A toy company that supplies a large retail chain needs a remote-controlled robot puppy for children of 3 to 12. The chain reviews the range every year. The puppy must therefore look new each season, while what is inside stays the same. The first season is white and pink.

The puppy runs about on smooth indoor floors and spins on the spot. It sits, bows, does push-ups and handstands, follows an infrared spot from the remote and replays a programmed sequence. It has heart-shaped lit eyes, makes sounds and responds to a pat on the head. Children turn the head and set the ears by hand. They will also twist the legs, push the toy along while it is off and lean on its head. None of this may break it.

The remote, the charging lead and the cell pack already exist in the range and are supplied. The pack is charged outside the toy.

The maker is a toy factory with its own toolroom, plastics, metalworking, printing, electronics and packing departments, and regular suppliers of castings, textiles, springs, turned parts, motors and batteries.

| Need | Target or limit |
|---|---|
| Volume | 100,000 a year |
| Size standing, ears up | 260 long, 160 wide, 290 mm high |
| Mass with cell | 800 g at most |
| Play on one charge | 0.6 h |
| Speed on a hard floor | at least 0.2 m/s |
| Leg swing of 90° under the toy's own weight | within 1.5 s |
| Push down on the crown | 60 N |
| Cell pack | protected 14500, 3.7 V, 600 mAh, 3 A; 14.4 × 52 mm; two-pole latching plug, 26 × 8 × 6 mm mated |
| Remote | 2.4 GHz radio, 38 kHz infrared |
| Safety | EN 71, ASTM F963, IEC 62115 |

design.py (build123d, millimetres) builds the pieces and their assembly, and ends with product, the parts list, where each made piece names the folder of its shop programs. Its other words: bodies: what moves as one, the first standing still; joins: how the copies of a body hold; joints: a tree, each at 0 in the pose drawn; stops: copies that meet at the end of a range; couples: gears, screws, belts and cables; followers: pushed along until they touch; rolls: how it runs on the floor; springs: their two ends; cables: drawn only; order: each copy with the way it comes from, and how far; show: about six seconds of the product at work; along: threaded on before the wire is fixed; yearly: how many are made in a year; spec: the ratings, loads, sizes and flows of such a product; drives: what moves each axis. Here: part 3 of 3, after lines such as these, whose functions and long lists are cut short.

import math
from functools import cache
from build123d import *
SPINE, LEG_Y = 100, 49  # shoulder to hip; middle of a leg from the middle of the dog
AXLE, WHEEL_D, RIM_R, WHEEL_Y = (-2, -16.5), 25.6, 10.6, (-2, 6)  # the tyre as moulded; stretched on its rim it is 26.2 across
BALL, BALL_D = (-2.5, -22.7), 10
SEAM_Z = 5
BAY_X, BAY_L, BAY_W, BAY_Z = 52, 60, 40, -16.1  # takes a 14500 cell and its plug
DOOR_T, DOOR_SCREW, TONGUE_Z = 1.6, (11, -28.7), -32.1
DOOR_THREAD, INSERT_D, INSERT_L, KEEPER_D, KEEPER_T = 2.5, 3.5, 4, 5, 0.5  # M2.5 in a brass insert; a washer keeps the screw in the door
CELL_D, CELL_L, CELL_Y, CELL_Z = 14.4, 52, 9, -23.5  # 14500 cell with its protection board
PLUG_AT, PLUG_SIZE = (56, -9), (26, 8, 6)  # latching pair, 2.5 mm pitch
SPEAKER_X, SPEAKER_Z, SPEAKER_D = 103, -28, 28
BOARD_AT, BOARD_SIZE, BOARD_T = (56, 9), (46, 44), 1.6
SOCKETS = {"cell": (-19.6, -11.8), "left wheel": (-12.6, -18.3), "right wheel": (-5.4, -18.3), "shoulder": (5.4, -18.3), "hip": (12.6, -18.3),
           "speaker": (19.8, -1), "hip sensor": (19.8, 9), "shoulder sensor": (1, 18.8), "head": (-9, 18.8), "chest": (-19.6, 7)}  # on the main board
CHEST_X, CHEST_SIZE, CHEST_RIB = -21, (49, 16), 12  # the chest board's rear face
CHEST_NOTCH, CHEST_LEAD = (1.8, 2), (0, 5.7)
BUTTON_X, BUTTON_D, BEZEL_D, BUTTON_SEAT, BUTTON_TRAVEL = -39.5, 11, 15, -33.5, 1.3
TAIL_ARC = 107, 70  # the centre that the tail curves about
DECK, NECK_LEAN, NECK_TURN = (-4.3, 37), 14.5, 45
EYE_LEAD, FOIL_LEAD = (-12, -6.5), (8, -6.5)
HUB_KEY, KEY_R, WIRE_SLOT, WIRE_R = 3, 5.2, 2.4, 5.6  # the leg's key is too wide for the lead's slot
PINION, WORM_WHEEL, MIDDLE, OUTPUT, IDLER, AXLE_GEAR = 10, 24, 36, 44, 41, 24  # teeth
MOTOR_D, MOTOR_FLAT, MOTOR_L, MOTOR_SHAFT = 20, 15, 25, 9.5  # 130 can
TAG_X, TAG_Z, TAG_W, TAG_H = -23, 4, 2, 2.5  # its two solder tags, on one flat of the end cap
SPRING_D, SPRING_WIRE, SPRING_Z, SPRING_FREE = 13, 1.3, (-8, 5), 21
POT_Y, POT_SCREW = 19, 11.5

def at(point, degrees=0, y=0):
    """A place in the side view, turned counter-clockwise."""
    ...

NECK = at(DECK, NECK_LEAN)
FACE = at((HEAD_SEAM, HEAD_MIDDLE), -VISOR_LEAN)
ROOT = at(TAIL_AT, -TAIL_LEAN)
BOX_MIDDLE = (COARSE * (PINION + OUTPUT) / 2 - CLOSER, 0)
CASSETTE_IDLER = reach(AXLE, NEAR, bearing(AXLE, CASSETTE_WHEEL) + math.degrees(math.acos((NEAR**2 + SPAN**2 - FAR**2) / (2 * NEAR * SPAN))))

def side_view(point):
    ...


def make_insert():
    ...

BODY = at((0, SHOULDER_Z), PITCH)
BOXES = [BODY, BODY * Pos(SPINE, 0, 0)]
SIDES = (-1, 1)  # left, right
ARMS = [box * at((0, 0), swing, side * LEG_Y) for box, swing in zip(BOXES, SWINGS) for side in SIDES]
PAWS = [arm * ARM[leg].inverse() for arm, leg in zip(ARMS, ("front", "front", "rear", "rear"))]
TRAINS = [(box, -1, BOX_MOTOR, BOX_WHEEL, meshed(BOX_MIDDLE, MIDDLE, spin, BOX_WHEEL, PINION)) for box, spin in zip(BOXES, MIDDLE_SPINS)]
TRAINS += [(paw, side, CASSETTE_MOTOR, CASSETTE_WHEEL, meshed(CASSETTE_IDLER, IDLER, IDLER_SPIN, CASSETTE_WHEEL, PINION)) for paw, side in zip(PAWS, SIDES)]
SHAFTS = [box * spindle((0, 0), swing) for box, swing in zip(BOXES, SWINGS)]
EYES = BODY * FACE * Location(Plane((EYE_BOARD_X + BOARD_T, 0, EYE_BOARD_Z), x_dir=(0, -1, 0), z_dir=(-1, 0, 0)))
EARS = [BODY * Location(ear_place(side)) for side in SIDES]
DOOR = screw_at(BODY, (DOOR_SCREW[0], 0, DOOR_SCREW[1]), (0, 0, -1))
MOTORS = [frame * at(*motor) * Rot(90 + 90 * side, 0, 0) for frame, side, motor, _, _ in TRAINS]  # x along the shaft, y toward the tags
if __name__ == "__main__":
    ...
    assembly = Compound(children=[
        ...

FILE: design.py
        DOOR * Pos(0, 0, -KEEPER_T) * make_insert(),  # Door insert-1
    ])


# ================================================================ the product
def some(name, *numbers):
    return [f"{name}-{n}" for n in numbers]


def each(*names, n=1):
    return [f"{name}-{n}" for name in names]


def point(frame, *p):
    return [round(v, 3) for v in (frame * Pos(*p)).position]


def way(frame, *v):
    return [round(a - b, 5) for a, b in zip((frame * Pos(*v)).position, frame.position)]


def made(name, material, finish, **more):
    return {name: {"folder": name.lower().replace(" ", "_"), "material": material, "finish": finish, **more}}


def put(copies, frame=BODY, start=(0, 0, 1), travel=40):
    return {"put": [copies] if isinstance(copies, str) else copies, "from": way(frame, *start), "travel": travel}


def group(name, first, *steps):
    return {"group": name, "steps": [{"put": [first] if isinstance(first, str) else first}, *steps]}


def hinge(name, on, frame, origin=(0, 0), axis=(0, 1, 0), moves=None, **more):
    return {"name": name, "type": "hinge", "on": on, "moves": moves or name, "at": point(frame, *side_view(origin)), "axis": way(frame, *axis), **more}


def couple(follows, drive, ratio, *between):
    return {"follows": follows, "drive": drive, "ratio": ratio, "between": list(between)}


WHITE, PINK, BLACK, NATURAL = "#f4f4f6 plastic", "#ec6aa6 plastic", "black plastic", "#ece8da plastic"
HANDS, HALVES = ("Left", "Right"), ("outer", "inner")
DRIVES = "shoulder", "hip", "left wheel", "right wheel"
LEG_PARTS = [(hand, *parts) for parts in (("elbow link", "forearm", "wheel case"), ("knee link", "shank", "ball case")) for hand in HANDS]
SHIN_SCREW_NUMBERS, CASE_SCREW_NUMBERS = ((1, 2), (3, 4), (5, 6, 7), (8, 9, 10)), ((1,), (2,), (3, 4), (5, 6))
LEG_RATIO = WORM_WHEEL * MIDDLE / PINION * OUTPUT / PINION
WHEEL_RATIO = WORM_WHEEL * AXLE_GEAR / PINION
MOTOR_RPM = 10000  # 130 motor on 3.7 V, 5 mN m at stall

pieces = {}
for name in ("Belly shell", "Back shell", "Battery door", "Face shell", "Head back", "Upper leg outer", "Upper leg inner", "Leg disc", "Gearcase", "Gearcase lid"):
    pieces |= made(name, "ABS", WHITE)
for name in ("Bib", "Button", "Tail base", "Collar", "Visor frame", "Wheel"):
    pieces |= made(name, "ABS", PINK)
for name in ("Neck", "Eye mask", "Nose"):
    pieces |= made(name, "ABS", BLACK)
for name in ("Tail", "Left ear", "Right ear", "Tyre"):
    pieces |= made(name, "TPE", PINK)
for name in ("Neck retainer", "Output gear", "Spring bush", "Leg hub", "Idler", "Clutch dog", "Middle gear", "Worm wheel", "Axle gear", "Wheel clutch"):
    pieces |= made(name, "acetal (POM)", NATURAL)
for name in ("Main board", "Chest board", "Eye board"):
    pieces |= made(name, "FR4", "green plastic")
for hand, link, shin, case in LEG_PARTS:
    for half in HALVES:
        pieces |= made(f"{hand} {link} {half}", "ABS", PINK) | made(f"{hand} {shin} {half}", "ABS", WHITE) | made(f"{hand} {case} {half}", "ABS", PINK)
    pieces |= made(f"{hand} elbow pad", "ABS", WHITE) | made(f"{hand} ankle cover", "ABS", PINK)
pieces |= made("Worm", "PA6", NATURAL) | made("Visor", "PC", "clear") | made("Sensor window", "PC", BLACK) | made("Eye diffuser", "PC", "#ffd92a plastic")  # the visor is smoked and the windows pass infrared
pieces |= made("Cross shaft", "free-cutting steel 11SMnPb30", "steel") | made("Axle", "cold-heading steel C10C", "steel") | made("Clutch spring", "spring steel", "steel")
for size, names in (("2.6x10", ("Retainer",)), ("2.6x8", ("Torso", "Hub")), ("2.2x6.5", ("Sensor", "Board", "Collar")),
                    ("2.2x8", ("Head", "Upper leg", "Link", "Shin", "Housing", "Gearcase", "Lug", "Nose"))):
    pieces |= {f"{name} screw": {"bought": f"TAPPING {size}"} for name in names}
MOTOR = "brushed DC motor, size 130, 3.7 V 1.8 A stall, with knurled shaft and suppression capacitor"
POT = "hollow-shaft rotary potentiometer 10 kohm, 6 mm hexagon with a master flat"
KEY = "soft-dome tactile switch 6 x 6 x 5, 12 V 50 mA, travel 1.3"
pieces |= {
    "Motor": {"bought": MOTOR, "finish": "zinc steel", "grams": 16},
    "Motor shaft": {"bought": MOTOR, "finish": "steel", "grams": 1},
    "Angle sensor": {"bought": POT, "finish": BLACK, "grams": 1.2},
    "Sensor rotor": {"bought": POT, "finish": NATURAL, "grams": 0.2},
    "Key switch": {"bought": KEY, "finish": BLACK, "grams": 0.25},
    "Key plunger": {"bought": KEY, "finish": BLACK, "grams": 0.05},
    "Cell": {"bought": "lithium-ion cell 14500, 3.7 V 600 mAh, with protection circuit, thermistor and lead", "finish": "#1c9be0 plastic", "grams": 19},
    "Cell plug": {"bought": "latching plug pair, 2 poles, 2.5 mm, 3 A", "finish": BLACK, "grams": 1.5},
    "Speaker": {"bought": "speaker 28 mm, 8 ohm 0.5 W", "finish": "zinc steel", "grams": 6},
    "Touch foil": {"bought": "self-adhesive copper foil 24 x 14", "material": "copper", "finish": "copper", "grams": 0.3},
    "Ball": {"bought": "acetal ball 10", "material": "acetal (POM)", "finish": BLACK, "grams": 0.7},
    "Neck O-ring": {"bought": "ORING 30x2"},  # 50 Shore, greased: a friction ring squeezed 15%, not a seal
    "Door screw": {"bought": "ISO7045 M2.5x8"},
    "Door insert": {"bought": "INSERT M2.5x4"},
    "Retaining washer": {"bought": "nylon retaining washer for M2.5 captive screws, 5 x 0.5", "material": "PA6", "finish": NATURAL, "grams": 0.01},  # its lips grip the thread
    "E-clip": {"bought": "DIN6799 6"},
    "Gear pin": {"bought": "ISO2338 2x22"},
}


def leg_copies(k):
    hand, *parts = LEG_PARTS[k]
    copies = [f"{hand} {part} {half}-1" for part in parts for half in HALVES]
    copies += each("Upper leg outer", "Upper leg inner", "Leg disc", "Left ankle cover", "Right ankle cover", "Leg hub", "Hub screw", "Link screw", n=k + 1)
    copies += some("Upper leg screw", 3 * k + 1, 3 * k + 2, 3 * k + 3) + some("Shin screw", *SHIN_SCREW_NUMBERS[k]) + some("Housing screw", *CASE_SCREW_NUMBERS[k])
    return copies + ([*each("Left elbow pad", "Right elbow pad", n=k + 1), f"Motor-{k + 3}", *some("Gear pin", 2 * k + 5, 2 * k + 6)] if k < 2 else [])


bodies = {"torso": each("Belly shell", "Back shell"), "button": ["Button-1"], "key": ["Key plunger-1"],
          "left ear": ["Left ear-1"], "right ear": ["Right ear-1"],
          "head": each("Neck", "Neck retainer", "Face shell", "Head back", "Visor frame", "Visor", "Eye mask", "Eye diffuser", "Eye board", "Nose", "Nose screw", "Touch foil")
          + some("Head screw", 1, 2, 3, 4) + some("Retainer screw", 1, 2, 3, 4) + some("Board screw", 5, 6)}
# From standing, the shoulders go 100 forward and 60 back, the hips 67 forward and 90 back. Further forward the rear toes would meet the shoulders.
joints = [hinge("shoulder", "torso", BOXES[0], moves="front legs", range=[-121, 39], after={"hip": -30}), hinge("hip", "torso", BOXES[1], moves="rear legs", range=[-111, 46]),
          hinge("neck", "torso", BODY * NECK, axis=(0, 0, 1), moves="head", range=[-NECK_TURN, NECK_TURN], holds_by=["Neck O-ring-1", "Neck-1"])]
# A finger pushes the button, and the dome in the key pushes it back.
joints += [{"name": name, "type": "slide", "on": "torso", "moves": name, "at": point(BODY, x, 0, SEAM_Z), "axis": way(BODY, 1, 0, 0), "range": [0, BUTTON_TRAVEL], **more}
           for name, x, more in (("button", BUTTON_X, {"holds_by": "hand"}), ("key", CHEST_X - BOARD_T - 3, {}))]
couples, drives = [], []  # rated: for the seconds that a stunt lasts; speed: without load. Worm and spur stages pass on 38%, and the worms lock.
for k, (name, legs) in enumerate(zip(DRIVES, ("front legs", "rear legs"))):
    bodies[legs] = each("Cross shaft", "Output gear", "Clutch dog", "Clutch spring", "Spring bush", "Sensor rotor", n=k + 1) + some("E-clip", 2 * k + 1, 2 * k + 2) + leg_copies(2 * k) + leg_copies(2 * k + 1)
    bodies[f"{name} middle gear"] = [f"Middle gear-{k + 1}"]
    joints.append(hinge(f"{name} middle gear", "torso", BOXES[k], BOX_MIDDLE))
    couples += [couple(f"{name} middle gear", name, -OUTPUT / PINION, *each("Middle gear", "Output gear", n=k + 1)),
                couple(f"{name} worm wheel", f"{name} middle gear", -MIDDLE / PINION, *each("Worm wheel", "Middle gear", n=k + 1))]
    drives.append({"joint": name, "by": each("Motor", "Motor shaft", n=k + 1), "rated": 0.45, "peak": 0.65, "speed": round(6 * MOTOR_RPM / LEG_RATIO)})  # the clutch sets the peak
for k, hand in enumerate(("left", "right")):
    name = f"{hand} wheel"
    bodies |= {name: each("Axle", "Axle gear", "Wheel clutch", "Wheel", "Tyre", n=k + 1), f"{name} idler": [f"Idler-{k + 1}"], f"{hand} ball": [f"Ball-{k + 1}"]}
    joints += [hinge(name, "front legs", PAWS[k], AXLE), hinge(f"{name} idler", "front legs", PAWS[k], CASSETTE_IDLER),
               hinge(f"{hand} ball", "rear legs", PAWS[k + 2], BALL, slack=True) | {"type": "ball"},
               hinge(f"{hand} ear", "head", EARS[k], axis=(0, 0, 1), holds_by=[f"{HANDS[k]} ear-1", "Head back-1"])]
    couples += [couple(f"{name} idler", name, -AXLE_GEAR / IDLER, *each("Idler", "Axle gear", n=k + 1)),
                couple(f"{name} worm wheel", f"{name} idler", -IDLER / PINION, f"Worm wheel-{k + 3}", f"Idler-{k + 1}")]
    drives.append({"joint": name, "by": each("Motor", "Motor shaft", n=k + 3), "rated": 0.04, "peak": 0.095, "speed": round(6 * MOTOR_RPM / WHEEL_RATIO)})
for k, (name, (frame, _, motor, wheel, _)) in enumerate(zip(DRIVES, TRAINS)):
    on = "torso" if k < 2 else "front legs"
    bodies |= {f"{name} worm wheel": [f"Worm wheel-{k + 1}"], f"{name} motor": each("Motor shaft", "Worm", n=k + 1)}
    joints += [hinge(f"{name} worm wheel", on, frame, wheel), hinge(f"{name} motor", on, frame * at(*motor), axis=(1, 0, 0))]
    couples.append(couple(f"{name} motor", f"{name} worm wheel", -WORM_WHEEL if k < 2 else WORM_WHEEL, *each("Worm", "Worm wheel", n=k + 1)))

joins = [["Bib-1", "Back shell-1", "glue"], ["Visor frame-1", "Face shell-1", "glue"], ["Eye mask-1", "Face shell-1", "glue"], ["Eye diffuser-1", "Eye mask-1", "glue"],
         ["Speaker-1", "Belly shell-1", "glue"], ["Touch foil-1", "Head back-1", "glue"], ["Key switch-1", "Chest board-1", "solder"],
         ["Tail base-1", "Back shell-1", "glue"], ["Door insert-1", "Belly shell-1", "press"], ["Retaining washer-1", "Door screw-1", "press"]]
for n in (1, 2):
    joins += [[f"Sensor window-{n}", "Belly shell-1", "glue"], [f"Wheel clutch-{n}", f"Axle-{n}", "press"], [f"Axle gear-{n}", f"Axle-{n}", "press"], [f"Tyre-{n}", f"Wheel-{n}", "press"]]
    joins += [[f"E-clip-{m}", f"Cross shaft-{n}", "snap"] for m in (2 * n - 1, 2 * n)]
for k, (hand, link, shin, case) in enumerate(LEG_PARTS):
    joins += [[f"Worm-{k + 1}", f"Motor shaft-{k + 1}", "press"], [f"Leg disc-{k + 1}", f"Upper leg outer-{k + 1}", "snap"]]
    for trim in HANDS:
        half = HALVES[trim != hand]
        joins += [[f"{trim} ankle cover-{k + 1}", f"{hand} {shin} {half}-1", "glue"]] + ([[f"{trim} elbow pad-{k + 1}", f"{hand} {link} {half}-1", "glue"]] if k < 2 else [])

UP, DOWN, AHEAD, BEHIND, LEFT, RIGHT = (0, 0, 1), (0, 0, -1), (-1, 0, 0), (1, 0, 0), (0, -1, 0), (0, 1, 0)
order = [group(f"motor {k + 1}", each("Motor", "Motor shaft", n=k + 1), put(f"Worm-{k + 1}", frame * at(*motor), BEHIND, 15)) for k, (frame, _, motor, _, _) in enumerate(TRAINS)]
for n, shaft in enumerate(SHAFTS, 1):
    order += [group(f"clutch {n}", f"Cross shaft-{n}", put(f"E-clip-{2 * n - 1}", shaft, AHEAD, 10),
                    *(put(copy, start=RIGHT, travel=65) for copy in each("Clutch dog", "Output gear", "Clutch spring", "Spring bush", n=n)), put(f"E-clip-{2 * n}", shaft, AHEAD, 10)),
              group(f"gearbox {n}", f"Gearcase-{n}",
                    *(put(copies, start=RIGHT, travel=65) for copies in (some("Gear pin", 2 * n - 1, 2 * n), f"@clutch {n}", f"Middle gear-{n}", f"Worm wheel-{n}", f"@motor {n}", f"Gearcase lid-{n}",
                                                                         some("Gearcase screw", 3 * n - 2, 3 * n - 1, 3 * n), each("Angle sensor", "Sensor rotor", n=n), f"Sensor screw-{n}", f"Leg hub-{2 * n}")),
                    put(f"Leg hub-{2 * n - 1}", start=LEFT))]
for k, (hand, link, shin, case) in enumerate(LEG_PARTS):
    n, (outside, inside) = k + 1, (LEFT, RIGHT) if hand == "Left" else (RIGHT, LEFT)
    if k < 2:
        order.append(group(f"wheel {n}", f"Axle-{n}", *(put(copy, start=outside) for copy in each("Wheel", "Tyre", "Wheel clutch", "Axle gear", n=n))))
    works = (some("Gear pin", 2 * k + 5, 2 * k + 6), f"Idler-{n}", f"Worm wheel-{n + 2}", f"@wheel {n}", f"@motor {n + 2}") if k < 2 else (f"Ball-{n - 2}",)
    pads = each("Left elbow pad", "Right elbow pad", n=n) if k < 2 else []
    order += [group(f"housing {n}", f"{hand} {case} outer-1", *(put(copies, start=inside) for copies in (*works, f"{hand} {case} inner-1", some("Housing screw", *CASE_SCREW_NUMBERS[k])))),
              group(f"link {n}", f"{hand} {link} outer-1", put(f"{hand} {link} inner-1", start=inside), put(f"Link screw-{n}", start=inside)),
              group(f"leg {n}", f"{hand} {shin} outer-1",
                    *(put(copies, start=inside) for copies in (f"@housing {n}", f"@link {n}", f"{hand} {shin} inner-1", some("Shin screw", *SHIN_SCREW_NUMBERS[k]))),
                    put(f"Upper leg outer-{n}", start=outside), put(f"Upper leg inner-{n}", start=inside), put(some("Upper leg screw", 3 * n - 2, 3 * n - 1, 3 * n), start=inside),
                    *(put(copy, start=LEFT if copy.startswith("Left") else RIGHT) for copy in each("Left ankle cover", "Right ankle cover", n=n) + pads))]

order += [
    group("chest", "Chest board-1", put(each("Key switch", "Key plunger"), start=AHEAD)),
    group("collar", "Collar-1", put("Neck O-ring-1", BODY * NECK), put("Neck-1", BODY * NECK), put("Neck retainer-1", BODY * NECK, DOWN), put(some("Retainer screw", 1, 2, 3, 4), BODY * NECK, DOWN)),
    group("eyes", "Eye mask-1", *(put(copies, BODY * FACE, BEHIND) for copies in ("Eye diffuser-1", "Eye board-1", some("Board screw", 5, 6)))),
    group("visor", "Visor frame-1", put("Visor-1", BODY * FACE, BEHIND)),
    group("face", "Face shell-1", put("Nose-1", start=AHEAD), put("Nose screw-1", start=BEHIND, travel=70), put("@visor", BODY * FACE, AHEAD),
          {"put": ["@eyes"], "path": [way(BODY * FACE, 3, 0, 0), way(BODY, 70, 0, 0)]}),
    group("crown", "Head back-1", put("Touch foil-1", start=DOWN, travel=20), put("Left ear-1", EARS[0], AHEAD, 25), put("Right ear-1", EARS[1], AHEAD, 25)),
    group("back", "Back shell-1", put("Bib-1", start=AHEAD), put("Tail base-1", BODY * ROOT),
          put("Tail-1", BODY * ROOT, DOWN, 45) | {"turn": {"at": point(BODY, *side_view(TAIL_ARC)), "axis": [0, 1, 0], "angle": 42}},
          put("@collar", BODY * NECK), put(some("Collar screw", 1, 2, 3, 4), BODY * NECK, DOWN, 12),
          put("@face", start=AHEAD, travel=60), put("@crown", start=BEHIND, travel=60), put(some("Head screw", 1, 2, 3, 4), start=BEHIND, travel=50)),
    {"put": ["Belly shell-1"]}, put("Door insert-1", start=DOWN),
    *(put(copies, travel=70) for copies in ("Speaker-1", "@gearbox 1", "@gearbox 2", some("Lug screw", 1, 2, 3, 4), "Main board-1", some("Board screw", 1, 2, 3, 4), "@chest", "Button-1", some("Sensor window", 1, 2))),
    # Each wheel lead leaves its leg through the window in the hub's socket, plug and all, and is laid into the hub's open slot; every lead is plugged in before the back closes.
    *(put(copies, start=(0, side, 0)) for n, side in enumerate(SIDES * 2, 1) for copies in (f"@leg {n}", f"Hub screw-{n}", f"Leg disc-{n}")),
    put("@back", travel=70), put(some("Torso screw", 1, 2, 3, 4, 5, 6), start=DOWN, travel=50),
    put("Cell-1", start=DOWN), put("Cell plug-1", start=DOWN), put("Retaining washer-1", start=DOWN),
    put("Battery door-1", start=(-1, 0, -0.2), travel=8) | {"turn": {"at": point(BODY, BAY_X + BAY_L / 2, 0, TONGUE_Z), "axis": [0, 1, 0], "angle": -10}},
    put("Door screw-1", start=DOWN),
]


def lead(diameter, colours, row, start, end, *stretches):
    """A flat lead of one core for each colour, side by side along row where it starts; start and end are its ways out and in, and each stretch is a body, a frame and points in that frame."""
    stations = [(body, Vector(point(frame, *p))) for body, frame, *points in stretches for p in points]
    legs = [(b - a).normalized() for (_, a), (_, b) in zip(stations, stations[1:])]
    ways = [Vector(way(stretches[0][1], *start)), *((a + b).normalized() for a, b in zip(legs, legs[1:])), Vector(way(stretches[-1][1], *end))]
    rows = [Vector(way(stretches[0][1], *row))]
    for heading in ways[1:]:
        rows.append((rows[-1] - heading * rows[-1].dot(heading)).normalized())
    names = colours.split()
    return [{"d": diameter, "finish": f"{colour} plastic",
             "through": [[body, [round(v, 3) for v in p + beside * (k - (len(names) - 1) / 2) * (diameter + 0.05)], [round(v, 4) for v in heading]] for (body, p), heading, beside in zip(stations, ways, rows)]}
            for k, colour in enumerate(names)]


def from_socket(name, *points):
    x, y = BOARD_AT[0] + SOCKETS[name][0], SOCKETS[name][1]
    return "torso", BODY, (x, y, BOARD_AT[1] + BOARD_T), (x, y, BOARD_AT[1] + 8), *points


def motor_lead(k, body, *stretches):
    """Its two cores part behind the motor, one to each tag."""
    y = MOTOR_FLAT / 2 + TAG_H - 0.7
    cores = lead(0.9, "blue white", BEHIND, UP, BEHIND, *stretches, (body, MOTORS[k], (TAG_X - 6.5, y - 0.8, 0)))
    cores.sort(key=lambda core: Vector(core["through"][-1][1]).dot(Vector(way(MOTORS[k], *UP))))
    for core, side in zip(cores, SIDES):
        core["through"][-1][2] = way(MOTORS[k], *Vector(1, 0.5, 0.3 * side).normalized())
        core["through"].append([body, point(MOTORS[k], TAG_X - TAG_W / 2, y, side * TAG_Z), way(MOTORS[k], *Vector(1, 0, 0.5 * side).normalized())])
    return cores


def wheel_lead(k, *points):
    """With a loop of slack beside the hub."""
    side = SIDES[k]
    through_leg = [(x, -side * y, z) for x, y, z in ((-2, 27, 12.5), (0, 22.5, WIRE_R + 1.3), (0, 17, WIRE_R), (0, 9, WIRE_R), (0, 3.5, WIRE_R), (2, -0.8, WIRE_R - 0.4), (5.5, -1.5, 0.5),
                                                     (3.5, -1.8, -6), (0, -2, -12), (-0.5, -2, -19), (-5, -1, -25), (-12, 0, -31))]
    return motor_lead(k + 2, "front legs", from_socket(DRIVES[k + 2], *points), ("front legs", ARMS[k], *through_leg), ("front legs", MOTORS[k + 2], (TAG_X - 12, 2, -2)))


# Rails: the cell gives 3.7 V, 1 A in play and 3 A at most, through its own protection, the plug and a resettable fuse; a regulator makes 3.0 V, 50 mA from it.
# On 3.7 V: shoulder and hip motor (a MOSFET bridge each, good for 4 A, a 2 A plug, two cores), left and right wheel motor (the same, two cores through hub and link),
# speaker (a MOSFET bridge and a resistor, 0.3 A, two cores), eye LEDs (a transistor, 70 mA, in the four-core head lead, which also brings the touch foil to a controller input).
# On 3.0 V: controller, radio and the voice chip, whose two outputs switch the speaker's bridge; through a MOSFET both angle sensors (analogue inputs, three cores each) and both infrared receivers (in the five-core chest lead, with the key).
# The four bridges return through one shunt. The controller reads it every millisecond and chops the bridges to 2.4 A in all: both leg pairs at their rated torque (2.2 A),
# or one at its peak (1.6 A) while the other's worm holds it and the wheels run. Ten times a second it reads each motor alone, and turns off one that has stalled for 2 s.
# There are no brakes. The key is wired to the controller's reset, so it turns all four bridges off even if the program hangs, as the watchdog does;
# after each press the dog wakes or sleeps in turn. The remote's stop key also ends all motion.
# Each lead ends in a plug at the main board and on solder pads elsewhere; its cores are drawn side by side to the middle of these
PLUG_Z = BAY_Z - PLUG_SIZE[2] / 2
cables = [
    *lead(1.2, "red black", UP, LEFT, AHEAD, ("torso", BODY, (76, CELL_Y - CELL_D / 2, CELL_Z), (76, -4.5, -21.5), (PLUG_AT[0] + PLUG_SIZE[0] / 2, PLUG_AT[1], PLUG_Z))),
    *lead(1.2, "red black", LEFT, UP, BEHIND,
          from_socket("cell", (32.5, -16.5, 22.5), (28, -21, 16), (28.5, -21, 1), (30, -15, -8.5), (30, -10, -14.5), (35, PLUG_AT[1], PLUG_Z), (PLUG_AT[0] - PLUG_SIZE[0] / 2, PLUG_AT[1], PLUG_Z))),
    *motor_lead(0, "torso", from_socket("shoulder", (56, -15, 23), (30, -12, 24), (-11, -12.5, 23), (-18, -7, 21.5), (-19, 2, 20))),
    *motor_lead(1, "torso", from_socket("hip", (72, -14, 22), (79, -5, 22), (81, 3, 20.5))),
    *wheel_lead(0, (39, -19.5, 22.5), (30, -24, 15), (27, -25.5, 2), (20, -25, -1), (16, -22.5, 7)),
    *wheel_lead(1, (48, -12, 22), (43, 5, 25), (33, 20, 20), (28, 25.5, 4), (21, 26, 0), (16.5, 24, 7)),
    *lead(0.7, "red green black", BEHIND, UP, DOWN, from_socket("shoulder sensor", (52, 20.5, 21), (30, 22, 22), (6, 20.5, 19), (0, POT_Y + 1.5, 13), (0, POT_Y + 1.5, 8))),
    *lead(0.7, "red green black", RIGHT, UP, DOWN, from_socket("hip sensor", (80, 13, 22), (94, 20, 20), (SPINE, POT_Y + 1.5, 13), (SPINE, POT_Y + 1.5, 8))),
    *lead(0.7, "yellow yellow", RIGHT, UP, DOWN, from_socket("speaker", (78, -7, 23.5), (82, -18, 19), (84, -21, 4), (87, -20.8, -12.5), (SPEAKER_X - 8.5, -11.5, -20), (SPEAKER_X - 7, -8.5, SPEAKER_Z + 2.9))),
    *lead(0.7, "red black grey grey white", RIGHT, UP, AHEAD, from_socket("chest", (32, 11, 22.5), (10, 13.5, 22.5), (-9, 14.5, 22), (-16.5, 12, 14), (CHEST_X, 7.4, SEAM_Z + CHEST_LEAD[1]))),
    *lead(0.7, "red yellow white black", BEHIND, UP, UP, from_socket("head", (42, 16, 23), (26, 13, 27.5), (10, 9, 31.5)), ("torso", BODY * NECK, (2.5, 2, -2)),
          ("head", BODY * NECK, (0, 0, 8), (0, 0, 24), (3, 4, 42)), ("head", EYES, (*EYE_LEAD, -7), (*EYE_LEAD, 0))),
    *lead(0.7, "white", BEHIND, DOWN, UP, ("head", EYES, (*FOIL_LEAD, 0), (*FOIL_LEAD, -8)), ("head", BODY, (3, -2, 114), (3, 0, 126.4))),
]

product = {
    "name": "Remote-controlled robot stunt puppy",
    "yearly": 100000,
    "pieces": pieces,
    "bodies": bodies,
    "joins": joins,
    "joints": joints,
    "couples": couples,
    "followers": [{"joint": "key", "between": ["Key plunger-1", "Button-1"], "toward": -1}],
    "drives": drives,
    "stops": [{"joint": "neck", "at": end, "between": ["Neck retainer-1", "Collar-1"]} for end in (-NECK_TURN, NECK_TURN)]
    + [{"joint": "button", "at": end, "between": ["Button-1", other]} for end, other in ((0, "Belly shell-1"), (BUTTON_TRAVEL, "Key switch-1"))],
    "rolls": {"along": [-1, 0, 0], "wheels": [["left wheel", "Tyre-1"], ["right wheel", "Tyre-2"]]},
    "springs": [{"copy": f"Clutch spring-{n}", "from": [legs, point(shaft, 0, 0, SPRING_Z[0])], "to": [legs, point(shaft, 0, 0, SPRING_Z[1])]}
                for n, legs, shaft in zip((1, 2), ("front legs", "rear legs"), SHAFTS)],
    "cables": cables,
    "order": order,
    "show": [{"light": True, "move": {"roll": 150}, "seconds": 1.5}, {"move": {"shoulder": 35, "hip": -70, "neck": 25}, "seconds": 1.5},
             {"move": {"shoulder": 0, "hip": 0, "neck": 0}, "seconds": 1.5}, {"move": {"roll": 0}, "seconds": 1.5}],
    "spec": {"grams": 680, "volts": 3.7, "run_hours": 0.6},
}
